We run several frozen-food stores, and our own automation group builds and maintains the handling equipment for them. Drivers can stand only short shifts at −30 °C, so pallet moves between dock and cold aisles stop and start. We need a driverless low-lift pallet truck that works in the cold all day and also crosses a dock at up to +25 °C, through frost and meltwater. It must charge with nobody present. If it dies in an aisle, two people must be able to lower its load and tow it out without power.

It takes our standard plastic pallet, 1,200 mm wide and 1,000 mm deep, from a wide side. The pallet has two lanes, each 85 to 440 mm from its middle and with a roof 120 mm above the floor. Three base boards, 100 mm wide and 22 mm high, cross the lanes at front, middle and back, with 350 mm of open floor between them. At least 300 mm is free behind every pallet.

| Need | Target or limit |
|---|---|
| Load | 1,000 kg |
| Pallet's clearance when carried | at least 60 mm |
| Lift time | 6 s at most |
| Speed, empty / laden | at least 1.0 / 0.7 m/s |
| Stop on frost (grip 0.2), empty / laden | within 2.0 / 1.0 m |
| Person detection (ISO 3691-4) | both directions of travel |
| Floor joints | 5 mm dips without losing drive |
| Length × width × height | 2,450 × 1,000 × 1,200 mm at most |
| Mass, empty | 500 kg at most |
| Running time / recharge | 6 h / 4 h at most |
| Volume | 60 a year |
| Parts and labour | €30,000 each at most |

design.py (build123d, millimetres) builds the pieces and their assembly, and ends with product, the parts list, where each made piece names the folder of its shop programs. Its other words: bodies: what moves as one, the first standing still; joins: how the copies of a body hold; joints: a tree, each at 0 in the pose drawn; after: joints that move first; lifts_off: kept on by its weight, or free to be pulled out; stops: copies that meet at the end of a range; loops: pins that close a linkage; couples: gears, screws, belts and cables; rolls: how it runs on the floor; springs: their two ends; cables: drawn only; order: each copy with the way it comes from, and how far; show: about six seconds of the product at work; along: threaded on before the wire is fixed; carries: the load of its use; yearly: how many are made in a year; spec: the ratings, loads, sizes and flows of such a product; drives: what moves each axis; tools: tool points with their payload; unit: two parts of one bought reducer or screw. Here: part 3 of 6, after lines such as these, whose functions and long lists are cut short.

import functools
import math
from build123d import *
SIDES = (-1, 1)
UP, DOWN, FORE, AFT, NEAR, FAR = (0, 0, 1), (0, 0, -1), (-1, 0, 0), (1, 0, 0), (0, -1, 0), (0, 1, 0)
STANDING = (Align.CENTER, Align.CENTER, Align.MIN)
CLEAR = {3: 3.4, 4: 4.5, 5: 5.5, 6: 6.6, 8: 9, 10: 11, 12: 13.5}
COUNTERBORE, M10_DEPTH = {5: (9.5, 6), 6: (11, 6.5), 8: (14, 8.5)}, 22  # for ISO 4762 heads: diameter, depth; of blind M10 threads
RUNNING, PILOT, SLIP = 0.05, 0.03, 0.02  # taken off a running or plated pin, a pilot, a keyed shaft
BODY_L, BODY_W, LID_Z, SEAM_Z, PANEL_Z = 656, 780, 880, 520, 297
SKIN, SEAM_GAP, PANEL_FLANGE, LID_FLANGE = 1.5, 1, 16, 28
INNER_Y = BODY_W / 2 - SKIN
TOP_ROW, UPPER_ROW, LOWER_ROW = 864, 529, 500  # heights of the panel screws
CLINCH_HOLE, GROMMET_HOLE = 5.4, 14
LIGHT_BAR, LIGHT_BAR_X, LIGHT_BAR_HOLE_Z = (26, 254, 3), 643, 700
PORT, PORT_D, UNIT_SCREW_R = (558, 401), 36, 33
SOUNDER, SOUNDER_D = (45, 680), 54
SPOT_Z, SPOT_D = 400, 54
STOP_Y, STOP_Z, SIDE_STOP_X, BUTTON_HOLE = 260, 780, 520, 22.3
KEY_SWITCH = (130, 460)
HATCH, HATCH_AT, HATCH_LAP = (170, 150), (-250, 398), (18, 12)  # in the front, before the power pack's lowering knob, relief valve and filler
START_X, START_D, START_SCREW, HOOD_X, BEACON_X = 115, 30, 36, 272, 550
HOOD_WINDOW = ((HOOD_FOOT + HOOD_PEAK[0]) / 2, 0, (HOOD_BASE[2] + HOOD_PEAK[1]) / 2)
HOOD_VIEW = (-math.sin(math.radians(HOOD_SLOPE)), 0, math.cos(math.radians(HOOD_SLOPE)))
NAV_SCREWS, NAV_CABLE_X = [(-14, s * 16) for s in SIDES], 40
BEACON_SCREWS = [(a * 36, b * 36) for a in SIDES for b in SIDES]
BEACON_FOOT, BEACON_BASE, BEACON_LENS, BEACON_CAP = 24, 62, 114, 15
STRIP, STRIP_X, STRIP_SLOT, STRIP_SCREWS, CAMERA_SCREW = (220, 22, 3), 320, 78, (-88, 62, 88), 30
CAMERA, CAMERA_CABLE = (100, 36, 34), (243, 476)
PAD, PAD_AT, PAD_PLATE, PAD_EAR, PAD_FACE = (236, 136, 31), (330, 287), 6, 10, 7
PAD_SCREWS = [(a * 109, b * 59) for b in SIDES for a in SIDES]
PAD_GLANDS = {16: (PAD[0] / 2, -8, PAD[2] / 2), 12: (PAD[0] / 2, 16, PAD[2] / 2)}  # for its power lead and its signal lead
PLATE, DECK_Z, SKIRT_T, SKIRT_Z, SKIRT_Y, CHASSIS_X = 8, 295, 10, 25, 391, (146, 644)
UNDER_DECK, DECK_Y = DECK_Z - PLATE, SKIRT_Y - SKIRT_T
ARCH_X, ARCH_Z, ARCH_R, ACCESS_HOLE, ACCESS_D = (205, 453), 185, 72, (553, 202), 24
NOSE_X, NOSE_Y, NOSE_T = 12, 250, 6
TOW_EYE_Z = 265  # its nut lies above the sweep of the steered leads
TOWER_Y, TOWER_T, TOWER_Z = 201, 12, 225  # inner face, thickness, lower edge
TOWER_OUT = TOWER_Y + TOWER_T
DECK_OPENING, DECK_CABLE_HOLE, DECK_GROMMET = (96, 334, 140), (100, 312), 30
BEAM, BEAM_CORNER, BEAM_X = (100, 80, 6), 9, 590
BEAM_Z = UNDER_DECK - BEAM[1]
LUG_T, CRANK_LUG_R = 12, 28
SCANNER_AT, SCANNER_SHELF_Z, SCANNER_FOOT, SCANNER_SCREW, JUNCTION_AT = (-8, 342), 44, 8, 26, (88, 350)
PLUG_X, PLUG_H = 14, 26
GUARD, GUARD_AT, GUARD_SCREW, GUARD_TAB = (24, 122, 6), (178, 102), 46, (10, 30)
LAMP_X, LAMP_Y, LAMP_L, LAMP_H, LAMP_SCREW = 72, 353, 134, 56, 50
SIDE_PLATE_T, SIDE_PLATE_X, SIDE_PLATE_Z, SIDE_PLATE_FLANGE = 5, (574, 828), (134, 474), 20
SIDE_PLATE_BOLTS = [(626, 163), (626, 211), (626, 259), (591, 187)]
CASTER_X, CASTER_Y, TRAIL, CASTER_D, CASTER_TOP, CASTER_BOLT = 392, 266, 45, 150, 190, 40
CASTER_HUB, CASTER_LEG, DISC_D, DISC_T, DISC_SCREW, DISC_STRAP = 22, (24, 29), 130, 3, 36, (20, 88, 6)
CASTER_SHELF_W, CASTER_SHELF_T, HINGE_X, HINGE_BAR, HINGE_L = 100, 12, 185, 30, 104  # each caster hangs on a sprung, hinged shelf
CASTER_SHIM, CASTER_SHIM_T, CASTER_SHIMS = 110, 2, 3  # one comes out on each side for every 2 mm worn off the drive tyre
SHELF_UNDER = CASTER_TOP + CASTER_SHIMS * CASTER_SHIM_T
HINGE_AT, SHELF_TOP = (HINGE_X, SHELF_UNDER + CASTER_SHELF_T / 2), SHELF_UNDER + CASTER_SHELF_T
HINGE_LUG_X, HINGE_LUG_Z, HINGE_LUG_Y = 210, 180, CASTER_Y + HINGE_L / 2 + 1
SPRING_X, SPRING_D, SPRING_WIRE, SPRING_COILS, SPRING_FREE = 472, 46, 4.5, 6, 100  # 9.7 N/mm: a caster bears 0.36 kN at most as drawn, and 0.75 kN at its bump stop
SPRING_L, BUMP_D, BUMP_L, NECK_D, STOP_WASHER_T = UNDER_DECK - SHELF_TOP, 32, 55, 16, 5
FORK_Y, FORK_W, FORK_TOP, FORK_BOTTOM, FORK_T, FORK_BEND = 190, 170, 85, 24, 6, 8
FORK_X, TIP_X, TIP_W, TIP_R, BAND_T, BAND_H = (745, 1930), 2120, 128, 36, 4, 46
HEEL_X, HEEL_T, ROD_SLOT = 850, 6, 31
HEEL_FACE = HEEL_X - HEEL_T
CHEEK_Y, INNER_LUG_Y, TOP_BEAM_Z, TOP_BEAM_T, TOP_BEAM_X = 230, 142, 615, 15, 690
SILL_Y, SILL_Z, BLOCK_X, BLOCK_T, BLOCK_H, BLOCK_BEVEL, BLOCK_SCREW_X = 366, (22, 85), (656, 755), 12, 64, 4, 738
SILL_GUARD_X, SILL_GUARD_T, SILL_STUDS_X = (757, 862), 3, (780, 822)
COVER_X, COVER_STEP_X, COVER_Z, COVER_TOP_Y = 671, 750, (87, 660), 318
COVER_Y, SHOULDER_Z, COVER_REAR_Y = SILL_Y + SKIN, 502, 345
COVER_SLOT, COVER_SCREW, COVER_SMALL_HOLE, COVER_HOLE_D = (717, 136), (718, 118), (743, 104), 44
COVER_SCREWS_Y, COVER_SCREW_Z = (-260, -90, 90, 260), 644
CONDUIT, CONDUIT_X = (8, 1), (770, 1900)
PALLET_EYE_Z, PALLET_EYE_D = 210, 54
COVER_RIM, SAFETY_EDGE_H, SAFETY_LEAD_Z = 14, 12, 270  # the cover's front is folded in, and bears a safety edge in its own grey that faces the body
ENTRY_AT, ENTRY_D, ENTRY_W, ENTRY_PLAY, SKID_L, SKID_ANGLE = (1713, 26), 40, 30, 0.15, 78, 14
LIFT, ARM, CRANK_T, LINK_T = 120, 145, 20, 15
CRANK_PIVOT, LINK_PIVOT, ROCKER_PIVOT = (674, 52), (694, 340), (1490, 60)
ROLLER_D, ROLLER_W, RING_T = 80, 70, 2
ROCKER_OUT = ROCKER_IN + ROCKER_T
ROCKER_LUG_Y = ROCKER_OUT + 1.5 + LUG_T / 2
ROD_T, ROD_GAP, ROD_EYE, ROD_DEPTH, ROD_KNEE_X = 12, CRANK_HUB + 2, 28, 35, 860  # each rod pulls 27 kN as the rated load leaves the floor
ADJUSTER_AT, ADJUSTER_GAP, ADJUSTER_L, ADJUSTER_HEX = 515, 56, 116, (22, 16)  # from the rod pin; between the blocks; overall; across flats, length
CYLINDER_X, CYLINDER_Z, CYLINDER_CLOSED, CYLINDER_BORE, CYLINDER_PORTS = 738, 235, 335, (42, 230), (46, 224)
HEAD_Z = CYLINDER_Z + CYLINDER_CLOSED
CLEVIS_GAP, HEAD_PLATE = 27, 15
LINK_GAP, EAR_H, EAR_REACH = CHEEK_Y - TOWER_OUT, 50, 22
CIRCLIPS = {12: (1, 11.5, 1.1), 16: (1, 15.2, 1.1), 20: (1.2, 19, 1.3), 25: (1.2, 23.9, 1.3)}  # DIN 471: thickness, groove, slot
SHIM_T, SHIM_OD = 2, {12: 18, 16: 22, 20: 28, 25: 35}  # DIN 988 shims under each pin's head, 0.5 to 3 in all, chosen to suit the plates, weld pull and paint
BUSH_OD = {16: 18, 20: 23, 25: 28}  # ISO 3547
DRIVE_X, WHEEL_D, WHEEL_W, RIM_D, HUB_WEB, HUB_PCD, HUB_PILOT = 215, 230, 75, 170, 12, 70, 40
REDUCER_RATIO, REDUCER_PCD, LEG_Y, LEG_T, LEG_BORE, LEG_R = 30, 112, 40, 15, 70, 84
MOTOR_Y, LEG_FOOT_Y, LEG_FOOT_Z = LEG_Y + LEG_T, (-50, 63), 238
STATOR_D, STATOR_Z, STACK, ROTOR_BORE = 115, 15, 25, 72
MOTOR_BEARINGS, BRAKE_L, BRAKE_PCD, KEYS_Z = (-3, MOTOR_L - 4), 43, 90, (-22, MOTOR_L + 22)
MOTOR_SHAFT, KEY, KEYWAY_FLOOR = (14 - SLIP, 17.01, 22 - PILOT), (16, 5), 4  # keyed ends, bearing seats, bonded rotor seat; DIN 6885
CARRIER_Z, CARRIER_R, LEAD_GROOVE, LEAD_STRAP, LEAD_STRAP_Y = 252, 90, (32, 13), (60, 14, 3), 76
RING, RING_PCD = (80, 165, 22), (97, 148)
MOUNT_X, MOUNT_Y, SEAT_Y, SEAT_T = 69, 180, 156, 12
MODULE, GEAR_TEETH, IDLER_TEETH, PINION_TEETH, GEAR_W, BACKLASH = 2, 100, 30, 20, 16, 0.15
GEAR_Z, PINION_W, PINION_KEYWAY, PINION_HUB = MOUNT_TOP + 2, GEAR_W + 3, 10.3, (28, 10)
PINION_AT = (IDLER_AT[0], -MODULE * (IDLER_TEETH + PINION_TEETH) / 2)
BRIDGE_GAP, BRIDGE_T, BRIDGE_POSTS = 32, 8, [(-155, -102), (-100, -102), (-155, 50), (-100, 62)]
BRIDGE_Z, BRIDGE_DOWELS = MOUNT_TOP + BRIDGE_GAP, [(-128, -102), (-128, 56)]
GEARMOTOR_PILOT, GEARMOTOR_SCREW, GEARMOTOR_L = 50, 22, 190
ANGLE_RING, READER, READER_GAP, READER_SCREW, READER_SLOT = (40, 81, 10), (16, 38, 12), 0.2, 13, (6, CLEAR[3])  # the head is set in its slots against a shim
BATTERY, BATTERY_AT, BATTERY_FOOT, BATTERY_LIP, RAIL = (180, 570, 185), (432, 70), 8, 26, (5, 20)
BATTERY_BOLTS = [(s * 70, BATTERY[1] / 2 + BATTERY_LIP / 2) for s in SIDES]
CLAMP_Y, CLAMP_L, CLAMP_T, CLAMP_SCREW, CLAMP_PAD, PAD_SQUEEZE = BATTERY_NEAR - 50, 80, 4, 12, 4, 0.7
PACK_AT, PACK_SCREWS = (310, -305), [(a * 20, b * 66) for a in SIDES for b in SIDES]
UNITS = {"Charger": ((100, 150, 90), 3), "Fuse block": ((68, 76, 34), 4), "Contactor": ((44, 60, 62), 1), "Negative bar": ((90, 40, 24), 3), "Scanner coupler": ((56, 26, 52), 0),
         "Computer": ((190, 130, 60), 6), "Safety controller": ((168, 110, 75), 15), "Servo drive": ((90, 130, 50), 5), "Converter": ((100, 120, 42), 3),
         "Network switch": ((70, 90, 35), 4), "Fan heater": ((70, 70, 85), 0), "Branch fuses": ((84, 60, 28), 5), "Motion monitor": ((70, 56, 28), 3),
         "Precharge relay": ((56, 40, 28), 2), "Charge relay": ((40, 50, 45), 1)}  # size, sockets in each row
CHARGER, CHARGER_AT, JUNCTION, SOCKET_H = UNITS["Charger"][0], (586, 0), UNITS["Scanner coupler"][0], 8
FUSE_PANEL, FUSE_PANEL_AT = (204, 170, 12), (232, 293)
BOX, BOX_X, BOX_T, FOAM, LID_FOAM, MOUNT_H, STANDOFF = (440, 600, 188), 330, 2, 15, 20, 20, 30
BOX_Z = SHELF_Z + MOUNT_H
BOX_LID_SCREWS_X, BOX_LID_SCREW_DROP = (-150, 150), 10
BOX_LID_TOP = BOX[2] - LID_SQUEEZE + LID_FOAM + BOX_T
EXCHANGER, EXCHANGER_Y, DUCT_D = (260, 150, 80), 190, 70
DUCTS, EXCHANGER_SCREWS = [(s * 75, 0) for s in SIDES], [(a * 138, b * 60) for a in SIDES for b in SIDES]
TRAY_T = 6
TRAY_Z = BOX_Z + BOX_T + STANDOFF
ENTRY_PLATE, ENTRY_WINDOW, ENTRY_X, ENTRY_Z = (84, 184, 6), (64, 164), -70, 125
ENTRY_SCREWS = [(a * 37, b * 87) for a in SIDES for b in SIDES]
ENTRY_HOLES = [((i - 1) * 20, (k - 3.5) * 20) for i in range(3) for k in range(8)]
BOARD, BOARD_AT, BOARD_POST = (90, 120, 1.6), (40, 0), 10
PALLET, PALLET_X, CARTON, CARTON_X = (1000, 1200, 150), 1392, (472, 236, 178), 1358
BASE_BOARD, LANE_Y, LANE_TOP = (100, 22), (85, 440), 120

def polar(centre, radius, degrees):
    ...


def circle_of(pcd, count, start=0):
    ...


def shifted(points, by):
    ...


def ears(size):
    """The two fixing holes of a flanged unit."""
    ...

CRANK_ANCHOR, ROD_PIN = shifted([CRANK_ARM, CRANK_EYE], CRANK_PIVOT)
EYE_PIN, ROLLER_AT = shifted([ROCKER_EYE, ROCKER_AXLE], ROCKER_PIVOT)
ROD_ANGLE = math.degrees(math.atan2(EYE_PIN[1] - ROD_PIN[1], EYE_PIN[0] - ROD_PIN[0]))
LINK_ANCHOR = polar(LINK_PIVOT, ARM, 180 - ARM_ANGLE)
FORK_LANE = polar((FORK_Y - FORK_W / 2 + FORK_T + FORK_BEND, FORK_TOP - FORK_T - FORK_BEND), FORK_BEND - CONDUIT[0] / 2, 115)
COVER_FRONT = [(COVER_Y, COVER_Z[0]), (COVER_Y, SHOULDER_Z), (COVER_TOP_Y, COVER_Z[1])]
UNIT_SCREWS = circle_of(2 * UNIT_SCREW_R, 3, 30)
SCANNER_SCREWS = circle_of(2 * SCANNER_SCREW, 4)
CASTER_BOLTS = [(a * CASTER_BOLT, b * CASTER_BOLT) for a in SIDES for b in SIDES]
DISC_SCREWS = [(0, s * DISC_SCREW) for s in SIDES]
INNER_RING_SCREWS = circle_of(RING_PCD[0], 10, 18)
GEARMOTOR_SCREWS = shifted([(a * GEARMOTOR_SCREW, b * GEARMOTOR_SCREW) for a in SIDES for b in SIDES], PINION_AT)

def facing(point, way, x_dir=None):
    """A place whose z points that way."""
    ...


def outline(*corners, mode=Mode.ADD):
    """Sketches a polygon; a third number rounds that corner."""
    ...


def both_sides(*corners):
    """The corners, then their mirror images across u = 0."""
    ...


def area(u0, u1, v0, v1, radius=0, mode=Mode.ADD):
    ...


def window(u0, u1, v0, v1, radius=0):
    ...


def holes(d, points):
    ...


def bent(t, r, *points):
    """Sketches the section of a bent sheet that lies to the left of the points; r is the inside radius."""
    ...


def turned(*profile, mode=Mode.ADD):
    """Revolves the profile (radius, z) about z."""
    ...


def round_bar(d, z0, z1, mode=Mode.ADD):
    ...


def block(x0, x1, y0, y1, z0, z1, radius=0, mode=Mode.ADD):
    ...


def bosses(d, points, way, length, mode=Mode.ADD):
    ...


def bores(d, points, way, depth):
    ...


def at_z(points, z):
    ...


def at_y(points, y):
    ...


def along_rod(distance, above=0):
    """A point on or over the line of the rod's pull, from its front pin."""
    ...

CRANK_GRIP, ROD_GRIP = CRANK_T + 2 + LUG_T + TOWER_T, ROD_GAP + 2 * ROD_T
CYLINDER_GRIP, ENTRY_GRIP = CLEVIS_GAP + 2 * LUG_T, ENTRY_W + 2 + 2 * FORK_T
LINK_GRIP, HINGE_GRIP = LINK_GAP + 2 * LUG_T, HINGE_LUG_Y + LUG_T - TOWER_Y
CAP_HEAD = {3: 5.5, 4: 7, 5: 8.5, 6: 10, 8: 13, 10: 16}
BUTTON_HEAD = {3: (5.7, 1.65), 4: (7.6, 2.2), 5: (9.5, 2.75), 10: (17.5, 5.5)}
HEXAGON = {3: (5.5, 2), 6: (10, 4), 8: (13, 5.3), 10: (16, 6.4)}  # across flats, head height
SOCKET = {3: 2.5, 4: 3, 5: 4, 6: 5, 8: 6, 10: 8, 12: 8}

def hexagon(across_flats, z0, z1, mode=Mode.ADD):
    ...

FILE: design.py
@functools.cache
def make_screw(standard, d, length):
    r, tip = d / 2, min(0.12 * d, 0.6)
    shank = (r, tip - length), (r - tip, -length), (0, -length)
    with BuildPart() as screw:
        if standard == "ISO4762":
            head = CAP_HEAD[d] / 2
            turned((0, d), (head - 0.08 * d, d), (head, 0.9 * d), (head, 0), (r, 0), *shank)
            hexagon(SOCKET[d], 0.45 * d, d, Mode.SUBTRACT)
        elif standard == "ISO7380":
            head, high = BUTTON_HEAD[d][0] / 2, BUTTON_HEAD[d][1]
            turned((0, high), (0.4 * head, high), (0.9 * head, 0.4 * high), (head, 0.15 * high), (head, 0), (r, 0), *shank)
            hexagon(0.6 * d, 0.3 * high, high, Mode.SUBTRACT)
        elif standard == "ISO10642":
            turned((0, 0), (1.12 * d, 0), (r, -0.62 * d), *shank)
            hexagon(0.65 * d, -0.4 * d, 0, Mode.SUBTRACT)
        elif standard == "ISO4026":
            turned((0, 0), (r, 0), *shank)
            hexagon(d / 2, -0.55 * d, 0, Mode.SUBTRACT)
        else:
            turned((0, 0), (r, 0), *shank)
            hexagon(HEXAGON[d][0], 0, HEXAGON[d][1])
    return screw.part


def make_shoulder_screw():
    """ISO 7379, 16 x 16, M12; the shoulder bears on z = 0."""
    with BuildPart() as screw:
        turned((0, 27), (11, 27), (12, 26), (12, 16), (7.98, 16), (7.98, 0), (6, 0), (6, -17), (5, -18), (0, -18))
        hexagon(SOCKET[12], 21, 27, Mode.SUBTRACT)
    return screw.part


def make_thumb_screw():
    """DIN 464, M4 x 8."""
    with BuildPart() as screw:
        turned((0, 9.5), (7.6, 9.5), (8, 9.1), (8, 6.4), (7.6, 6), (4, 6), (4, 0), (2, 0), (2, -7.6), (1.6, -8), (0, -8))
        with Locations((0, 0, 7.75)):
            with PolarLocations(8, 46):
                Box(0.6, 0.6, 3.5, rotation=(0, 0, 45), mode=Mode.SUBTRACT)
    return screw.part


def make_nut(d, across_flats, height):
    with BuildPart() as nut:
        hexagon(across_flats, 0, height)
        round_bar(d, 0, height, Mode.SUBTRACT)
    return nut.part


def make_ring(bore, outer, height):
    with BuildPart() as ring:
        round_bar(outer, 0, height)
        round_bar(bore, 0, height, Mode.SUBTRACT)
    return ring.part


def make_eye_bolt():
    """DIN 580, M12; its collar bears on z = 0."""
    with BuildPart() as bolt:
        turned((0, -20.5), (5, -20.5), (6, -19.5), (6, 0), (15, 0), (15, 4.5), (3.4, 10), (0, 10))
        with Locations(Location((0, 0, 26), (90, 0, 0))):
            Torus(21, 6)
    return bolt.part


def make_bush(d, length):
    return make_ring(d, BUSH_OD[d], length)


def make_shim(d):
    return make_ring(d + 0.1, SHIM_OD[d], SHIM_T)


def make_dowel(d, length):
    r = d / 2
    with BuildPart() as dowel:
        turned((0, 0), (r - 0.5, 0), (r, 0.8), (r, length - 0.8), (r - 0.5, length), (0, length))
    return dowel.part


def make_roll_pin():
    with BuildPart() as pin:
        add(make_ring(3, 5, 30))
        block(0, 3, -0.3, 0.3, 0, 30, mode=Mode.SUBTRACT)
    return pin.part


def make_circlip(d):
    t, groove, _ = CIRCLIPS[d]
    r, band = groove / 2, 1.2 + 0.07 * d
    with BuildPart() as clip:
        with BuildSketch():
            with Locations((0, 0.2 * band)):
                Circle(r + 0.8 * band)
            area(-5.5, 5.5, -r - 3.8, -0.6 * r, 1)
            holes(groove, [(0, 0)])
            window(-1.5, 1.5, -r - 5, 0)
            holes(1.7, [(s * 3.5, -r - 1.7) for s in SIDES])
        extrude(amount=t)
    return clip.part


def make_clinch_nut():
    with BuildPart() as nut:
        turned((2, -0.9), (CLINCH_HOLE / 2, -0.9), (CLINCH_HOLE / 2, 0), (3.95, 0), (3.95, 2), (2, 2))
    return nut.part


def make_clinch_stud():
    with BuildPart() as stud:
        turned((0, 0), (3, 0), (3, 19.4), (2.4, 20), (0, 20))
    return stud.part


def make_key():
    with BuildPart() as key:
        with BuildSketch(Plane.XZ):
            SlotOverall(*KEY, rotation=90)
        extrude(amount=-KEY[1])
    return key.part


def make_board_post():
    with BuildPart() as post:
        hexagon(HEXAGON[3][0], 0, BOARD_POST)
        round_bar(3, -6, 0)
        round_bar(3, BOARD_POST - 7, BOARD_POST, Mode.SUBTRACT)
    return post.part


def make_rubber_mount():
    with BuildPart() as mount:
        round_bar(25, 0, MOUNT_H)
        round_bar(6, -14, MOUNT_H + 14)
    return mount.part


def make_gland():
    with BuildPart() as gland:
        turned((8, -8), (8, 0), (7.6, 3.5), (7.6, 5.5), (10.6, 5.5), (10.6, 19), (7.6, 25), (5.1, 25), (5.1, -8))
        hexagon(19, 0, 3.5)
        round_bar(10.2, -8, 25, Mode.SUBTRACT)
    return gland.part


def make_small_gland():
    with BuildPart() as gland:
        turned((6, -8), (6, 5.5), (8.35, 5.5), (8.35, 16), (6, 22), (3, 22), (3, -8))
        hexagon(15, 0, 3.5)
        round_bar(6, -8, 22, Mode.SUBTRACT)
    return gland.part


def make_skirt_plug():
    r = ACCESS_D / 2
    with BuildPart() as plug:
        turned((r - 3, -SKIRT_T - 3), (r - 1, -SKIRT_T - 3), (r + 1, -SKIRT_T), (r, -SKIRT_T), (r, 0), (r + 1.5, 0), (r + 1, 1.5), (0, 1.5), (0, -1), (r - 3, -1))
    return plug.part


def make_grommet():
    with BuildPart() as grommet:
        turned((3, -SKIN - 2), (9, -SKIN - 2), (9, -SKIN), (7, -SKIN), (7, 0), (11, 0), (10, 4), (3, 5))
    return grommet.part


def make_deck_grommet():
    r = DECK_GROMMET / 2
    with BuildPart() as grommet:
        turned((r - 4, -PLATE - 3), (r, -PLATE - 3), (r + 1.2, -PLATE), (r, -PLATE), (r, 0), (r + 2.5, 0), (r + 2.5, 3), (r - 4, 3))
    return grommet.part


def make_hose_fitting():
    with BuildPart() as fitting:
        round_bar(13.2, -11, 0)  # G 1/4
        hexagon(19, 0, 14)
        round_bar(16, 14, 26)
        round_bar(6, -11, 26, Mode.SUBTRACT)
    return fitting.part


def make_barrel_sensor(d, length, wall):
    """Its face lies on z = 0; its lock nut is drawn on it, behind the wall."""
    with BuildPart() as sensor:
        round_bar(d, -length, 0)
        hexagon(d + 5, -wall - 4, -wall)
        round_bar(0.7 * d, -length - 6, -length)
    return sensor.part


# ---------------------------------------------------------------- Wheels, drives and cylinder


def make_caster_plate():
    with BuildPart() as plate:
        block(-55, 55, -55, 55, -6, 0, 10)
        bores(CLEAR[10], at_z(CASTER_BOLTS, 0), DOWN, 6)
        turned((0, -6), (40, -6), (40, -14), (12, -14), (12, -28.2), (18, -28.2), (18, -31), (0, -31))
    return plate.part


def make_caster_fork():
    axle = (-TRAIL, CASTER_D / 2 - CASTER_TOP)
    with BuildPart() as fork:
        with BuildSketch(Plane.XZ):
            outline((-42, -22), (axle[0] - 22, axle[1] + 20, 40), (axle[0] - 22, axle[1] - 22, 18), (axle[0] + 16, axle[1] - 22, 18), (38, -22))
            holes(20, [axle])
        extrude(amount=CASTER_LEG[1], both=True)
        block(-80, 80, -CASTER_LEG[0], CASTER_LEG[0], -200, -28, mode=Mode.SUBTRACT)
        round_bar(76, -22, -14.1)
        round_bar(24.1, -28, -14, Mode.SUBTRACT)
    return fork.part


def bearing_seats(half):
    """Half of a wheel's bore, with the seat of a 6204 bearing."""
    return (20.5, 0), (20.5, half - 14), (23.49, half - 14), (23.49, half)


def make_caster_wheel():
    half = [*bearing_seats(CASTER_HUB), (32, CASTER_HUB), (34, 6), (53, 6), (55, 20), (62, 20), (62, 0)]
    with BuildPart() as wheel:
        turned(*half[1:-1], *[(r, -z) for r, z in reversed(half[1:-1])])
    return wheel.part


def make_roller_core():
    half = [*bearing_seats(ROLLER_W / 2)[1:], (31, ROLLER_W / 2)]
    with BuildPart() as core:
        turned(*half, *[(r, -z) for r, z in reversed(half)])
    return core.part


def make_tread(bore, d, width, edge=4):
    with BuildPart() as tread:
        turned((bore / 2, -width / 2), (d / 2, -width / 2, edge), (d / 2, width / 2, edge), (bore / 2, width / 2))
    return tread.part


FLANGE_Y = HUB_WEB - WHEEL_W / 2


def make_reducer_case():
    with BuildPart() as case:
        turned((30.1, -7), (66, -7), (70, -3), (70, LEG_Y), (34.98, LEG_Y), (34.98, LEG_Y + 5), (12.1, LEG_Y + 5), (12.1, 14.2), (42.2, 14.2), (42.2, 1.8), (30.1, 1.8))
        bores(8, at_z(circle_of(REDUCER_PCD, 6, 30), LEG_Y), DOWN, 15)
    return case.part


def make_reducer_output():
    with BuildPart() as output:
        turned((0, FLANGE_Y - 8), (19, FLANGE_Y - 8), (19.98, FLANGE_Y - 7), (19.98, FLANGE_Y), (48, FLANGE_Y), (48, -7.5), (30, -7.5), (30, 2), (42, 2), (42, 14), (0, 14))
        bores(10, at_z(circle_of(HUB_PCD, 5, 90), FLANGE_Y), UP, 16)
    return output.part


def keyed_bore(z0, z1):
    round_bar(14, z0, z1, Mode.SUBTRACT)
    block(-2.5, 2.5, 0, 9.3, z0, z1, mode=Mode.SUBTRACT)


def make_reducer_input():
    with BuildPart() as sun:
        round_bar(24, 14.5, LEG_Y + 5)
        keyed_bore(18, LEG_Y + 5)
    return sun.part


def make_stator():
    with BuildPart() as stator:
        add(make_ring(87, STATOR_D - RUNNING, STACK))
        with Locations((0, 0, STACK / 2)):
            with PolarLocations(43.5, 24):
                Box(4, 1.5, STACK, mode=Mode.SUBTRACT)
    return stator.part


def make_windings():
    with BuildPart() as windings:
        for z, way in ((0, -1), (STACK, 1)):
            turned((44.8, z), (54.7, z), (54.7, z + way * 6.5, 2), (44.8, z + way * 6.5, 2))
    return windings.part


def make_rotor():
    with BuildPart() as rotor:
        add(make_ring(ROTOR_BORE, 85.8, STACK + 4))
        with Locations((0, 0, STACK / 2 + 2)):
            with PolarLocations(43, 10):
                Box(6, 1, STACK + 4, mode=Mode.SUBTRACT)
    return rotor.part


ENCODER_SCREWS, BRAKE_SWITCH_R = [(s * 25, 0) for s in SIDES], 64


def make_brake_body():
    with BuildPart() as brake:
        turned((16, 0), (51.5, 0), (51.5, BRAKE_L - 2), (49.5, BRAKE_L), (8, BRAKE_L), (8, 23), (16, 23), (16, 12.2), (38, 12.2), (38, 4.8), (16, 4.8))
        bosses(8, [(0, -50, BRAKE_L - 10)], NEAR, 35)  # the release lever
        bosses(16, [(0, -85, BRAKE_L - 10)], NEAR, 20)
        block(-26, -4, -BRAKE_SWITCH_R, -40, BRAKE_L - 17, BRAKE_L - 3, 2)  # the switch that the lever works
        bores(5.3, at_z(circle_of(BRAKE_PCD, 3, 90), 0), UP, BRAKE_L)
        bores(3, at_z(ENCODER_SCREWS, BRAKE_L), DOWN, 8)
    return brake.part


def make_brake_disc():
    with BuildPart() as disc:
        round_bar(30, 2, 22)
        round_bar(75, 5, 12)
        keyed_bore(2, 22)
    return disc.part


def make_encoder_body():
    with BuildPart() as encoder:
        round_bar(40, 0, 15)
        block(-30, 30, -6, 6, 0, 3, 5)
        round_bar(16.2, 0, 13, Mode.SUBTRACT)
        bores(CLEAR[3], at_z(ENCODER_SCREWS, 0), UP, 3)
    return encoder.part


def make_ring_outer():
    with BuildPart() as ring:
        turned((62.25, 0), (RING[1] / 2, 0), (RING[1] / 2, RING[2] - 1), (RING[1] / 2 - 1, RING[2]), (62.25, RING[2]), (62.25, 17.2), (68.45, 11), (62.25, 4.8))
        bores(CLEAR[5], at_z(circle_of(RING_PCD[1], 10), 0), UP, RING[2])
        bores(9.5, at_z(circle_of(RING_PCD[1], 10), 0), UP, 5.4)
    return ring.part


def make_ring_inner():
    with BuildPart() as ring:
        turned((RING[0] / 2, 0), (61.75, 0), (61.75, 4.8), (62, 4.8), (68.2, 11), (62, 17.2), (61.75, 17.2), (61.75, RING[2]), (RING[0] / 2, RING[2]))
        bores(CLEAR[5], at_z(INNER_RING_SCREWS, 0), UP, RING[2])
    return ring.part


def make_steering_motor():
    with BuildPart() as motor:
        block(-31, 31, -31, 31, 0, 18, 6)
        round_bar(60, 18, 62)
        block(-31, 31, -31, 31, 62, 82, 6)
        block(-30, 30, -30, 30, 82, GEARMOTOR_L - 24, 9)
        round_bar(54, GEARMOTOR_L - 24, GEARMOTOR_L)
        bosses(18, [(0, 0, GEARMOTOR_L - 45)], AFT, 44)
        round_bar(GEARMOTOR_PILOT - PILOT, -4, 0)
        round_bar(16.1, -4, 30, Mode.SUBTRACT)
        bores(5, at_z(shifted(GEARMOTOR_SCREWS, (-PINION_AT[0], -PINION_AT[1])), 0), UP, 12)
    return motor.part


def make_steering_shaft():
    end = GEAR_Z - BRIDGE_Z - BRIDGE_T
    with BuildPart() as shaft:
        round_bar(16 - SLIP, end, 29.8)
        block(0, 10, -2.5, 2.5, end + 1, end + 19)
    return shaft.part


def make_angle_reader():
    with BuildPart() as reader:
        block(-READER[0] / 2, READER[0] / 2, -READER[1] / 2, READER[1] / 2, -READER[2], 0, 2)
        bores(3, [(0, s * READER_SCREW, 0) for s in SIDES], DOWN, 8)
    return reader.part


def cylinder_eye(z, way):
    bosses(40, [(0, -12.5, z)], FAR, 25)
    block(-16, 16, -12.5, 12.5, *sorted((z, z + way * 24)))
    bores(20, [(0, -12.5, z)], FAR, 25)


def make_cylinder_barrel():
    top = CYLINDER_CLOSED - 36
    with BuildPart() as barrel:
        turned((0, 24), (23, 24), (25, 26), (25, top - 2), (23, top), (0, top))
        bosses(21, [(0, 0, z) for z in CYLINDER_PORTS], NEAR, 35)
        round_bar(40, *CYLINDER_BORE, Mode.SUBTRACT)
        round_bar(25.1, CYLINDER_BORE[1], top, Mode.SUBTRACT)
        bores(13.2, [(0, -35, z) for z in CYLINDER_PORTS], FAR, 12)
        bores(6, [(0, -35, z) for z in CYLINDER_PORTS], FAR, 20)
        cylinder_eye(0, 1)
    return barrel.part


def make_cylinder_rod():
    """The piston ends the lift both ways."""
    floor, gland = CYLINDER_BORE
    with BuildPart() as rod:
        round_bar(25, floor, CYLINDER_CLOSED - 22)
        round_bar(32, floor, gland - LIFT)
        round_bar(39.9, floor + 10, floor + 42)
        cylinder_eye(CYLINDER_CLOSED, -1)
    return rod.part


PACK_H, PACK_PORTS, PACK_AXIS, PACK_VALVE, PACK_RELAY = 125, [(-20, 22), (-20, -22)], 68, (18, -25, 167), (-140, 0, 160)


def make_power_pack():
    """Filler, lowering knob and relief valve lie toward its tank's end, which faces the hatch."""
    with BuildPart() as pack:
        bosses(104, [(-51, 0, PACK_AXIS)], AFT, 104)
        bosses(112, [(-51, 0, PACK_AXIS)], FORE, 149)  # motor
        bosses(116, [(53, 0, PACK_AXIS)], AFT, 132)  # tank
        fillet([pack.edges().sort_by(Axis.X)[end] for end in (0, -1)], 12)
        bosses(10, [(-200, s * 20, PACK_AXIS) for s in SIDES], FORE, 14)  # terminals
        bosses(28, [(135, 0, PACK_AXIS)], UP, 76)  # filler and breather
        block(-35, 35, -76, 76, 0, 8, 6)
        block(-35, 35, -54, 54, 8, PACK_H, 3)  # manifold
        bosses(30, [(*PACK_VALVE[:2], PACK_H)], UP, PACK_VALVE[2] - PACK_H)  # lowering valve
        bosses(8, [(*PACK_VALVE[:2], PACK_H + 25)], AFT, 30)
        bosses(24, [(PACK_VALVE[0] + 30, PACK_VALVE[1], PACK_H + 25)], AFT, 16)  # knob for lowering by hand
        bosses(16, [(PACK_VALVE[0], -PACK_VALVE[1], PACK_H)], UP, 24)  # relief valve
        block(PACK_RELAY[0] - 28, PACK_RELAY[0] + 28, -22, 22, PACK_AXIS + 50, PACK_RELAY[2], 6)  # start contactor
        bores(CLEAR[8], at_z(PACK_SCREWS, 0), UP, 8)
        bores(13.2, at_z(PACK_PORTS, PACK_H), DOWN, 13)
    return pack.part


# ---------------------------------------------------------------- Electric units and sensors


BATTERY_SOCKETS = {"permit": (70, 16), "charger": (100, 16), "key": (130, 16), "data": (160, 16), "minus": (200, 22), "plus": (240, 22)}  # on its front face: y, diameter
BATTERY_SOCKET_Z = 155

def make_battery():
    """Slides out to the far side, by its handle, when its plugs are drawn and two bolts are out."""
    x, y, high = BATTERY[0] / 2, BATTERY[1] / 2, BATTERY[2]
    with BuildPart() as battery:
        block(-x, x, -y, y, 0, high, 8)
        with BuildSketch(Plane.YZ):
            outline((-y - 15, 0), (0, 0), (0, BATTERY_FOOT), (-y - 12, BATTERY_FOOT), (-y - 15, BATTERY_FOOT - 2))
        extrude(amount=CLAMP_L / 2 + 2, both=True)
        block(8 - x, x - 8, 0, y + BATTERY_LIP, 0, BATTERY_FOOT, 3)
        bores(CLEAR[8], at_z(BATTERY_BOLTS, 0), UP, BATTERY_FOOT)
        block(12 - x, x - 12, 12 - y, y - 12, high - 3, high, 6, Mode.SUBTRACT)
        block(-56, 56, y - 10, y + 30, 110, 126, 10)  # handle
        block(-48, 48, y, y + 22, 110, 126, 4, Mode.SUBTRACT)
        for across, d in BATTERY_SOCKETS.values():
            bosses(d, [(-x, across, BATTERY_SOCKET_Z)], FORE, 12)
    return battery.part


def socket_spots(size, count):
    """Two rows of sockets on a unit's top, the near row first."""
    return [((k + 0.5) * size[0] / count - size[0] / 2, s * (size[1] / 2 - 12)) for s in SIDES for k in range(count)]


def make_unit(name, screw=4, fins=0):
    """A cased unit on a flange with two fixing holes; fins and keyed sockets lie on its top."""
    size, sockets = UNITS[name]
    x, y, high = size[0] / 2, size[1] / 2, size[2]
    with BuildPart() as unit:
        block(-x, x, -y, y, 0, high, 3)
        block(-16, 16, -y - 15, y + 15, 0, 3, 3)
        bores(CLEAR[screw], at_z(ears(size), 0), UP, 3)
        if fins:
            with Locations((0, 0, high)):
                with GridLocations((size[0] - 10) / fins, 0, fins, 1):
                    Box(0.6 * (size[0] - 10) / fins, size[1] - 50, 16, mode=Mode.SUBTRACT)
        if sockets:
            bosses(min(12, size[0] // sockets - 1), at_z(socket_spots(size, sockets), high), UP, SOCKET_H)
    return unit.part


def make_fan_heater():
    size = UNITS["Fan heater"][0]
    with BuildPart() as heater:
        add(make_unit("Fan heater"))
        bores(60, [(-size[0] / 2, 0, size[2] / 2)], AFT, size[0])
        bosses(24, [(-size[0] / 2, 0, size[2] / 2)], AFT, size[0])
        with Locations(*[Pos(0, 0, size[2] / 2) * Rot(angle, 0, 0) for angle in (0, 45, 90, 135)]):
            Box(size[0], 62, 1.5)
    return heater.part


def make_heat_exchanger():
    """Its inner fan draws the box's air up one duct and returns it down the other; its outer fan blows from end to end."""
    x, y, high = EXCHANGER[0] / 2, EXCHANGER[1] / 2, EXCHANGER[2]
    with BuildPart() as exchanger:
        block(-x, x, -y, y, 0, high, 4)
        block(-x - 16, x + 16, -y, y, 0, 3, 4)
        bores(CLEAR[4], at_z(EXCHANGER_SCREWS, 0), UP, 3)
        bores(DUCT_D, at_z(DUCTS, 0), UP, 10)
        with Locations(*[(s * x, 0, z) for s in SIDES for z in range(24, high - 8, 9)]):
            Box(10, EXCHANGER[1] - 50, 5, mode=Mode.SUBTRACT)
    return exchanger.part


def make_entry_plate():
    with BuildPart() as plate:
        with BuildSketch():
            RectangleRounded(*ENTRY_PLATE[:2], 4)
            holes(CLEAR[4], ENTRY_SCREWS)
            holes(11, ENTRY_HOLES)
        extrude(amount=ENTRY_PLATE[2])
    return plate.part


def make_scanner():
    with BuildPart() as scanner:
        with BuildSketch():
            RectangleRounded(78, 78, 14, rotation=45)
        extrude(amount=44)
        chamfer(scanner.edges().group_by(Axis.Z)[-1], 4)
        turned((0, 44), (33, 44), (38, 66), (39, 66), (39, 76, 4), (0, 76))
        bores(5, at_z(SCANNER_SCREWS, 0), UP, 10)
    return scanner.part


def make_scanner_coupler():
    with BuildPart() as coupler:
        add(make_unit("Scanner coupler"))
        for d, high in ((15, PLUG_H / 2), (11, PLUG_H)):  # two M12 plugs
            bosses(d, [(s * PLUG_X, 0, JUNCTION[2]) for s in SIDES], UP, high)
    return coupler.part


def make_coupler_cover():
    with BuildPart() as cover:
        block(3 - JUNCTION[0] / 2, JUNCTION[0] / 2 - 3, -8, 8, 0, SKIN, 1)
    return cover.part


def make_safety_edge():
    """Is stuck on the lift cover's rim, and senses along x, the way in which the gap to the body opens and closes."""
    with BuildPart() as edge:
        with BuildSketch(Plane.YZ):
            bent(COVER_RIM, SKIN, *both_sides(*COVER_FRONT))
        extrude(amount=-SAFETY_EDGE_H)
    return edge.part


def make_antenna():
    with BuildPart() as antenna:
        turned((0, -12), (5, -12), (5, 0), (9, 0), (9, 6), (7, 8), (6, 46, 4), (0, 46))
    return antenna.part


def make_lamp_housing():
    with BuildPart() as lamp:
        block(-LAMP_L / 2, LAMP_L / 2, -12, 12, -LAMP_H, 0, 3)
        bores(5, [(s * LAMP_SCREW, 0, 0) for s in SIDES], DOWN, 10)
    return lamp.part


def make_lamp_lens():
    with BuildPart() as lens:
        block(-42, 42, -21, 21, 0, 9, 8)
        fillet(lens.edges().group_by(Axis.Z)[-1], 3)
    return lens.part


def make_panel_unit(d, depth):
    """A round unit that is screwed on behind a panel's hole; its face lies on z = 0."""
    with BuildPart() as unit:
        turned((0, -2), (d / 2 - 4, -2), (d / 2 - 3, 0), (40, 0), (40, -5), (d / 2, -5), (d / 2, -depth), (0, -depth))
        bores(3, at_z(UNIT_SCREWS, 0), DOWN, 5)
    return unit.part


def make_stop_body():
    with BuildPart() as body:
        turned((0, -13), (11, -13), (11, 0), (14.75, 0), (14.75, 11, 1.2), (0, 11))
    return body.part


def make_key_switch():
    """Drawn with its key withdrawn."""
    with BuildPart() as body:
        turned((0, -47), (9, -47), (9, -13), (11, -13), (11, 0), (15, 0), (15, 7.5), (13.5, 9), (9.5, 9), (9.5, 10.5), (0, 10.5))
        block(-1, 1, -4, 4, 2, 10.5, mode=Mode.SUBTRACT)
    return body.part


def make_stop_head():
    with BuildPart() as head:
        turned((0, 11), (9, 11), (9, 20), (20, 20, 1.5), (20, 39, 9), (0, 39))
    return head.part


def make_contact_block():
    with BuildPart() as contacts:
        block(-14.75, 14.75, -14.75, 14.75, -19, -13, 2)
        block(-10, 10, -19, 19, -47, -19, 1)
    return contacts.part


def make_button_nut():
    with BuildPart() as nut:
        with BuildSketch(Plane.XY.offset(-8)):
            Circle(14.5)
            holes(2.9, circle_of(29, 12))
            holes(22, [(0, 0)])
        extrude(amount=6)
    return nut.part


def make_start_button():
    with BuildPart() as button:
        turned((0, -30), (12, -30), (12, 0), (START_D / 2 - 0.5, 0), (START_D / 2 - 0.5, SKIN + 0.5), (10, SKIN + 0.5), (10, SKIN), (0, SKIN))
        block(-START_SCREW - 6, START_SCREW + 6, -18, 18, -6, 0, 6)
        bores(3, [(s * START_SCREW, 0, 0) for s in SIDES], DOWN, 6)
    return button.part


def make_beacon_base():
    """Its square foot runs out into the round neck; the screws lie in scoops at its corners."""
    half, neck = 45, BEACON_BASE - 12
    with BuildPart() as base:
        block(-half, half, -half, half, 0, BEACON_BASE, 6)
        turned((0, 0), (64, 0), (64, BEACON_FOOT - 4), (half - 1, neck), (half - 1, BEACON_BASE), (0, BEACON_BASE), mode=Mode.INTERSECT)
        bores(CLEAR[4], at_z(BEACON_SCREWS, 0), UP, BEACON_FOOT)
        bores(11, at_z(BEACON_SCREWS, BEACON_FOOT), UP, BEACON_BASE)
    return base.part


def make_beacon_lens():
    with BuildPart() as lens:
        turned((0, 0), (52, 0), (52, 8), (50, 9), (50, 12), (51, 13), (44, BEACON_LENS), (0, BEACON_LENS))
    return lens.part


def make_beacon_cap():
    with BuildPart() as cap:
        turned((0, 0), (44.5, 0), (44, BEACON_CAP, 4), (12, BEACON_CAP + 3, 40), (0, BEACON_CAP + 3))
    return cap.part


def make_navigation_camera():
    with BuildPart() as camera:
        block(-30, 6, -24, 24, 0, 26, 3)
        with Locations(facing(HOOD_WINDOW, HOOD_VIEW) * Pos(0, 0, -32)):
            Cylinder(14, 26, align=STANDING)
        bores(4, at_z(NAV_SCREWS, 0), UP, 9)
    return camera.part


def make_side_camera():
    with BuildPart() as camera:
        block(-CAMERA[0] / 2, CAMERA[0] / 2, -CAMERA[1] / 2, CAMERA[1] / 2, 0, CAMERA[2], 12)
        fillet(camera.edges().group_by(Axis.Z)[-1], 4)
        block(-39, 39, -8, 8, CAMERA[2] - 2, CAMERA[2], 7, Mode.SUBTRACT)
        bores(30, [(0, CAMERA[1] / 2 + 12, 0)], UP, 12)  # the scoop in its top
        bores(3, [(s * CAMERA_SCREW, 0, 0) for s in SIDES], UP, 7)
    return camera.part


def make_camera_glass():
    with BuildPart() as glass:
        block(-39, 39, -8, 8, CAMERA[2] - 2, CAMERA[2] - 0.3, 7)
    return glass.part


def make_light_bar():
    with BuildPart() as bar:
        block(-LIGHT_BAR[0] / 2, LIGHT_BAR[0] / 2, -LIGHT_BAR[1] / 2, LIGHT_BAR[1] / 2, 0, LIGHT_BAR[2], 2)
    return bar.part


def pad_octagon():
    x, y, cut = PAD[0] / 2, PAD[1] / 2, 26
    outline(*both_sides((x - cut, -y, 10), (x, cut - y, 10), (x, y - cut, 10), (x - cut, y, 10)))


def make_pad_housing():
    with BuildPart() as pad:
        block(-PAD[0] / 2, PAD[0] / 2, -PAD[1] / 2, PAD[1] / 2, 0, PAD_EAR, 5)
        with BuildSketch():
            pad_octagon()
        extrude(amount=PAD[2])
        bores(CLEAR[5], at_z(PAD_SCREWS, 0), UP, PAD[2])
        bores(10, at_z(PAD_SCREWS, PAD_EAR), UP, PAD[2])
        for d, point in PAD_GLANDS.items():
            bores(d, [point], FORE, 10)
    return pad.part


def make_pad_face():
    with BuildPart() as face:
        with BuildSketch(Plane.XY.offset(PAD[2])):
            pad_octagon()
        extrude(amount=PAD_FACE)
        fillet(face.edges().group_by(Axis.Z)[-1], 3)
    return face.part


# ---------------------------------------------------------------- Load


def make_pallet():
    """The forks' rollers reach the floor through the windows between its base boards."""
    x, y, high = PALLET[0] / 2, PALLET[1] / 2, PALLET[2]
    with BuildPart() as pallet:
        block(-x, x, -y, y, 0, high, 25)
        with BuildSketch(Plane.XZ):
            for s in SIDES:
                area(s * 70, s * 395, 25, LANE_TOP, 12)
        extrude(amount=y, both=True, mode=Mode.SUBTRACT)
        for s in SIDES:
            lane = s * LANE_Y[0], s * LANE_Y[1]
            block(-x, x, *lane, BASE_BOARD[1], LANE_TOP, mode=Mode.SUBTRACT)
            for a in SIDES:
                block(a * BASE_BOARD[0] / 2, a * (x - BASE_BOARD[0]), *lane, 0, BASE_BOARD[1], mode=Mode.SUBTRACT)
    return pallet.part


def make_carton_layer():
    """Ten cartons in a pinwheel."""
    long, wide, high = CARTON
    half = [(-long, 0, wide * k - 2.5 * wide, wide * k - 1.5 * wide) for k in range(3)] + [(wide * k, wide * (k + 1), -2.5 * wide, -0.5 * wide) for k in range(2)]
    with BuildPart() as carton_layer:
        for x0, x1, y0, y1 in half:
            for s in SIDES:
                with BuildPart():
                    with Locations((s * (x0 + x1) / 2, s * (y0 + y1) / 2)):
                        carton = Box(x1 - x0, y1 - y0, high)
                    chamfer(carton.edges(), 3)
    return carton_layer.part


# ---------------------------------------------------------------- Places
# Where a piece has copies on both sides, the near ones come first.

FLIP, ABOUT = Rot(180, 0, 0), Rot(0, 0, 180)
HERE = [Location()]


def pair(y, x=0, z=0):
    return [Pos(x, s * y, z) for s in SIDES]


def opposed(y, x=0, z=0):
    """A pair whose near copy is turned half round."""
    return [Pos(x, -y, z) * ABOUT, Pos(x, y, z)]


def outward(points, y, way=1):
    """Places at the points (x, z) on both sides, facing out; with way -1, in."""
    return [facing((x, s * y, z), (0, way * s, 0)) for s in SIDES for x, z in points]


def either_side(point, middle, y):
    """Places y to either side of the planes at -middle and middle, facing away from them."""
    return [facing((point[0], s * middle + a * y, point[1]), (0, a, 0)) for s in SIDES for a in SIDES]


def in_forks(point, y):
    return either_side(point, FORK_Y, y)


def on(places, points, z=0, turn=Location()):
    return [place * Pos(x, y, z) * turn for place in places for x, y in points]


def on_rods(distance, way=1):
    """Places on both rods' line of pull, facing along it; with way -1, back."""
    x, z = polar((0, 0), way, ROD_ANGLE)
    return [facing(point, (x, 0, z)) for s in SIDES for point in at_y([along_rod(distance)], s * FORK_Y)]


def axle(y):
    return facing((DRIVE_X, y, WHEEL_D / 2), FAR)


def motor(z):
    return axle(MOTOR_Y + z)


def module(z, point=(0, 0)):
    return Pos(DRIVE_X + point[0], point[1], z)


def clips(pins, d, grip):
    return [pin * Pos(0, 0, -grip - 0.15 - CIRCLIPS[d][2]) for pin in pins]


def rim(side_x, end_y, z, inset, way=1):
    """Places round the body at one height, inset from its faces."""
    ends = [facing((BODY_L / 2 + s * (BODY_L / 2 - inset), y, z), (way * s, 0, 0)) for s in SIDES for y in end_y]
    return outward([(x, z) for x in side_x], BODY_W / 2 - inset, way) + ends


MIDDLE = [(0, 0)]
CRANK_LUG_Y = TOWER_OUT - CRANK_GRIP + LUG_T / 2
CASTERS = pair(CASTER_Y, CASTER_X, CASTER_TOP)
CASTER_AXLES = [facing((CASTER_X - TRAIL, s * CASTER_Y, CASTER_D / 2), FAR) for s in SIDES]
CASTER_ENDS = [place * turn for place in CASTER_AXLES for turn in (FLIP, Location())]
SCANNERS = pair(SCANNER_AT[1], SCANNER_AT[0], SCANNER_SHELF_Z)
JUNCTIONS = pair(JUNCTION_AT[1], JUNCTION_AT[0], SCANNER_SHELF_Z)
CASTER_POSTS = pair(CASTER_Y, SPRING_X, UNDER_DECK)
HINGE_PINS = outward([HINGE_AT], TOWER_Y, -1)
LINK_PINS = outward([LINK_ANCHOR, LINK_PIVOT], CHEEK_Y + LUG_T)
LINK_Y, TIE_OFFSET = (TOWER_OUT + CHEEK_Y) / 2, EAR_REACH + LUG_T / 2
ROLLERS = outward([ROLLER_AT], FORK_Y)
CRANK_PINS = outward([CRANK_ANCHOR], TOWER_OUT)
ROD_PINS = outward([ROD_PIN], FORK_Y + ROD_GRIP / 2)
ROD_BARS = on(pair(FORK_Y), [(0, s * (ROD_GAP + ROD_T) / 2) for s in SIDES])
ROD_BLOCKS, TAIL_BLOCKS = on_rods(ADJUSTER_AT - ADJUSTER_GAP / 2), on_rods(ADJUSTER_AT + ADJUSTER_GAP / 2, -1)
EYE_PINS = outward([EYE_PIN], FORK_Y + ROCKER_OUT)
ROLLER_AXLES = outward([ROLLER_AT], FORK_Y + ROCKER_OUT)
ENTRY_AXLES = outward([ENTRY_AT], FORK_Y + ENTRY_GRIP / 2)
CYLINDER_PINS = [facing((CYLINDER_X, CYLINDER_GRIP / 2, z), FAR) for z in (CYLINDER_Z, HEAD_Z)]
PIVOT_BLOCKS = outward([CRANK_PIVOT], SILL_Y)
STUDS = [(x, sum(SILL_Z) / 2) for x in SILL_STUDS_X]
BATTERY_BASE, CLAMP = Pos(*BATTERY_AT, DECK_Z), Pos(BATTERY_AT[0], CLAMP_Y, DECK_Z)
LEAD_STRAP_AT = module(CARRIER_Z, (0, LEAD_STRAP_Y)) * FLIP
PACK = Pos(*PACK_AT, DECK_Z) * ABOUT
FUSE_TOP = Pos(*FUSE_PANEL_AT, DECK_Z + FUSE_PANEL[2])
TRAY_TOP = Pos(BOX_X, 0, TRAY_Z + TRAY_T)
BOX_FLOOR = Pos(BOX_X, 0, BOX_Z)
EXCHANGER_AT = BOX_FLOOR * Pos(0, EXCHANGER_Y, BOX_LID_TOP)
BOX_LID_SCREWS = [(BOX_X + x, BOX_Z + BOX[2] - BOX_LID_SCREW_DROP) for x in BOX_LID_SCREWS_X]
ENTRIES = [facing((BOX_X + ENTRY_X, 0, BOX_Z), DOWN), facing((BOX_X - BOX[0] / 2, 0, BOX_Z + ENTRY_Z), FORE, UP)]
LINER_Z = BOX_Z + BOX_T + FOAM
HOOD, BEACON, START = (Pos(x, 0, LID_Z) for x in (HOOD_X, BEACON_X, START_X))
REAR = Pos(BODY_L, 0, 0) * ABOUT
STOPS = [facing((0, s * STOP_Y, STOP_Z), FORE) for s in SIDES] + [facing((SIDE_STOP_X, BODY_W / 2, STOP_Z), FAR)]
KEY_AT, HATCH_ON = facing((0, *KEY_SWITCH), FORE), facing((0, *HATCH_AT), FORE)
SOCKET_AT, SPOT_AT, SOUNDER_AT = facing((PORT[0], -INNER_Y, PORT[1]), NEAR), facing((SKIN, 0, SPOT_Z), FORE), facing((BODY_L - SKIN, *SOUNDER), AFT)
EYE_AT = facing((HEEL_FACE, 0, PALLET_EYE_Z), AFT)
STRIP_AT = facing((STRIP_X, -BODY_W / 2, LOWER_ROW), NEAR)
PAD_BACK = facing((PAD_AT[0], -SKIRT_Y - PAD_PLATE, PAD_AT[1]), NEAR)
PINION_TURN, IDLER_TURN = Rot(0, 0, 180 / PINION_TEETH), Rot(0, 0, 180 / IDLER_TEETH)

PLACES = {
    # Chassis
    "Deck": [Pos(0, 0, UNDER_DECK)],
    "Near skirt": pair(SKIRT_Y - SKIRT_T / 2)[:1],
    "Far skirt": pair(SKIRT_Y - SKIRT_T / 2)[1:],
    "Tower": pair(TOWER_Y + TOWER_T / 2),
    "Bulkhead": [Pos(x, s * (DECK_Y + TOWER_OUT) / 2, SKIRT_Z) for s in SIDES for x in (CHASSIS_X[0] + PLATE / 2, CHASSIS_X[1] - PLATE / 2)],
    "Nose": [Pos(0, 0, SKIRT_Z)],
    "Cross beam": [Pos(BEAM_X, 0, BEAM_Z + BEAM[1] / 2)],
    "Crank lug": pair(CRANK_LUG_Y),
    "Cylinder lug": pair((CLEVIS_GAP + LUG_T) / 2),
    "Caster lug": pair(HINGE_LUG_Y + LUG_T / 2),
    "Drive seat": opposed(0, DRIVE_X, UNDER_DECK - SEAT_T),
    "Battery rail": on([BATTERY_BASE], [(s * (BATTERY[0] / 2 + 1 + RAIL[0] / 2), 0) for s in SIDES]),
    "Tow eye": [facing((NOSE_X, 0, TOW_EYE_Z), FORE)],
    "Tow eye nut": [facing((NOSE_X + NOSE_T, 0, TOW_EYE_Z), AFT)],
    "Scanner shelf": [Pos(0, 0, SCANNER_SHELF_Z - NOSE_T / 2) * turn for turn in (FLIP, Location())],
    "Near side plate": pair(SKIRT_Y + SIDE_PLATE_T)[:1],
    "Far side plate": pair(SKIRT_Y + SIDE_PLATE_T)[1:],
    "Side plate bolt": outward(SIDE_PLATE_BOLTS, SKIRT_Y + SIDE_PLATE_T),
    "Skirt plug": outward([ACCESS_HOLE], SKIRT_Y),
    "Leg guard": [facing((GUARD_AT[0], y, GUARD_AT[1]), NEAR) for y in (-SKIRT_Y, SKIRT_Y + GUARD[2])],
    "Guard screw": on(outward([GUARD_AT], SKIRT_Y), [(0, s * GUARD_SCREW) for s in SIDES], GUARD[2]),
    "Scanner foot": SCANNERS,
    "Scanner": on(SCANNERS, MIDDLE, SCANNER_FOOT),
    "Scanner screw": on(SCANNERS, SCANNER_SCREWS, -NOSE_T, FLIP),
    "Scanner coupler": JUNCTIONS,
    "Coupler cover": outward([(JUNCTION_AT[0], SCANNER_SHELF_Z + JUNCTION[2] - 10)], JUNCTION_AT[1] + JUNCTION[1] / 2),
    "Coupler screw": on(JUNCTIONS, ears(JUNCTION), 3),
    "Deck grommet": pair(DECK_CABLE_HOLE[1], DECK_CABLE_HOLE[0], DECK_Z),
    "Lamp housing": pair(LAMP_Y, LAMP_X, UNDER_DECK),
    "Lamp lens": outward([(LAMP_X - 24, UNDER_DECK - LAMP_H + 22)], LAMP_Y + 12),
    "Lamp screw": on(pair(LAMP_Y, LAMP_X, DECK_Z), [(s * LAMP_SCREW, 0) for s in SIDES]),
    # Casters
    "Caster shelf": pair(CASTER_Y, CASTER_X, SHELF_UNDER),
    "Caster hinge": pair(CASTER_Y, *HINGE_AT),
    "Hinge bush": either_side(HINGE_AT, CASTER_Y, HINGE_L / 2 - 20),
    "Hinge pin": HINGE_PINS,
    "Hinge shim": HINGE_PINS,
    "Hinge circlip": clips(HINGE_PINS, 16, HINGE_GRIP),
    "Caster post": CASTER_POSTS,
    "Post screw": on(CASTER_POSTS, MIDDLE, PLATE),
    "Caster spring": on(CASTER_POSTS, MIDDLE, -SPRING_L),
    "Stop washer": on(CASTER_POSTS, MIDDLE, SHELF_UNDER - UNDER_DECK, FLIP),
    "Washer screw": on(CASTER_POSTS, MIDDLE, SHELF_UNDER - STOP_WASHER_T - UNDER_DECK, FLIP),
    "Caster shim": [place * Pos(0, 0, k * CASTER_SHIM_T) for place in CASTERS for k in reversed(range(CASTER_SHIMS))],
    "Caster plate": CASTERS,
    "Caster fork": CASTERS,
    "Caster bolt": on(CASTERS, CASTER_BOLTS, -6, FLIP),
    "Caster wheel": CASTER_AXLES,
    "Caster tread": CASTER_AXLES,
    "Caster axle": CASTER_AXLES,
    "Caster bearing inner": on(CASTER_ENDS, MIDDLE, CASTER_HUB - 14),
    "Caster bearing outer": on(CASTER_ENDS, MIDDLE, CASTER_HUB - 14),
    "Caster spacer": on(CASTER_ENDS, MIDDLE, CASTER_HUB),
    "Disc strap": on(CASTER_ENDS, MIDDLE, CASTER_LEG[1]),
    "Axle screw": on(CASTER_ENDS, MIDDLE, CASTER_LEG[1] + DISC_STRAP[2]),
    "Side disc": on(CASTER_ENDS, MIDDLE, CASTER_LEG[1] + DISC_STRAP[2]),
    "Disc screw": on(CASTER_ENDS, DISC_SCREWS, CASTER_LEG[1] + DISC_STRAP[2] + DISC_T),
    # Fork frame
    "Fork": pair(FORK_Y),
    "Root plate": [place * turn for place in pair(FORK_Y, FORK_X[0] + LUG_T / 2) for turn in (ABOUT, Location())],
    "Fork conduit": [facing((sum(CONDUIT_X) / 2, s * FORK_LANE[0], FORK_LANE[1]), AFT) for s in SIDES],
    "Tip plate": pair(FORK_Y, FORK_X[1], FORK_TOP - FORK_T),
    "Tip band": pair(FORK_Y, FORK_X[1], FORK_TOP - FORK_T - BAND_H),
    "Heel plate": [Pos(HEEL_FACE, 0, 0)],
    "Cheek": pair(CHEEK_Y + LUG_T / 2),
    "Inner lug": pair(INNER_LUG_Y + LUG_T / 2),
    "Top beam": [Pos(0, 0, TOP_BEAM_Z)],
    "Sill": pair(SILL_Y - PLATE / 2),
    "Rocker lug": [Pos(ROCKER_PIVOT[0], s * FORK_Y + a * ROCKER_LUG_Y, ROCKER_PIVOT[1]) for s in SIDES for a in SIDES],
    "Entry lug": [Pos(ENTRY_AT[0], s * FORK_Y + a * (ENTRY_GRIP - FORK_T) / 2, ENTRY_AT[1]) for s in SIDES for a in SIDES],
    "Pivot block": PIVOT_BLOCKS,
    "Shaft bolt": on(PIVOT_BLOCKS, MIDDLE, BLOCK_T),
    "Block screw": on(PIVOT_BLOCKS, [(BLOCK_SCREW_X - CRANK_PIVOT[0], 0)], BLOCK_T - COUNTERBORE[6][1]),
    "Sill guard": pair(SILL_Y + SILL_GUARD_T / 2),
    "Guard stud": outward(STUDS, SILL_Y + SILL_GUARD_T, -1),
    "Guard nut": outward(STUDS, SILL_Y - PLATE, -1),
    "Lift cover": HERE,
    "Cover step": opposed(0, COVER_STEP_X - SKIN / 2),
    "Safety edge": [Pos(COVER_X, 0, 0)],
    "Cover screw": outward([COVER_SCREW], COVER_Y) + [facing((HEEL_X + SKIN, y, COVER_SCREW_Z), AFT) for y in COVER_SCREWS_Y],
    "Tip sensor": [facing((TIP_X - 1, s * FORK_Y, FORK_TOP - FORK_T - BAND_H / 2), AFT) for s in SIDES],
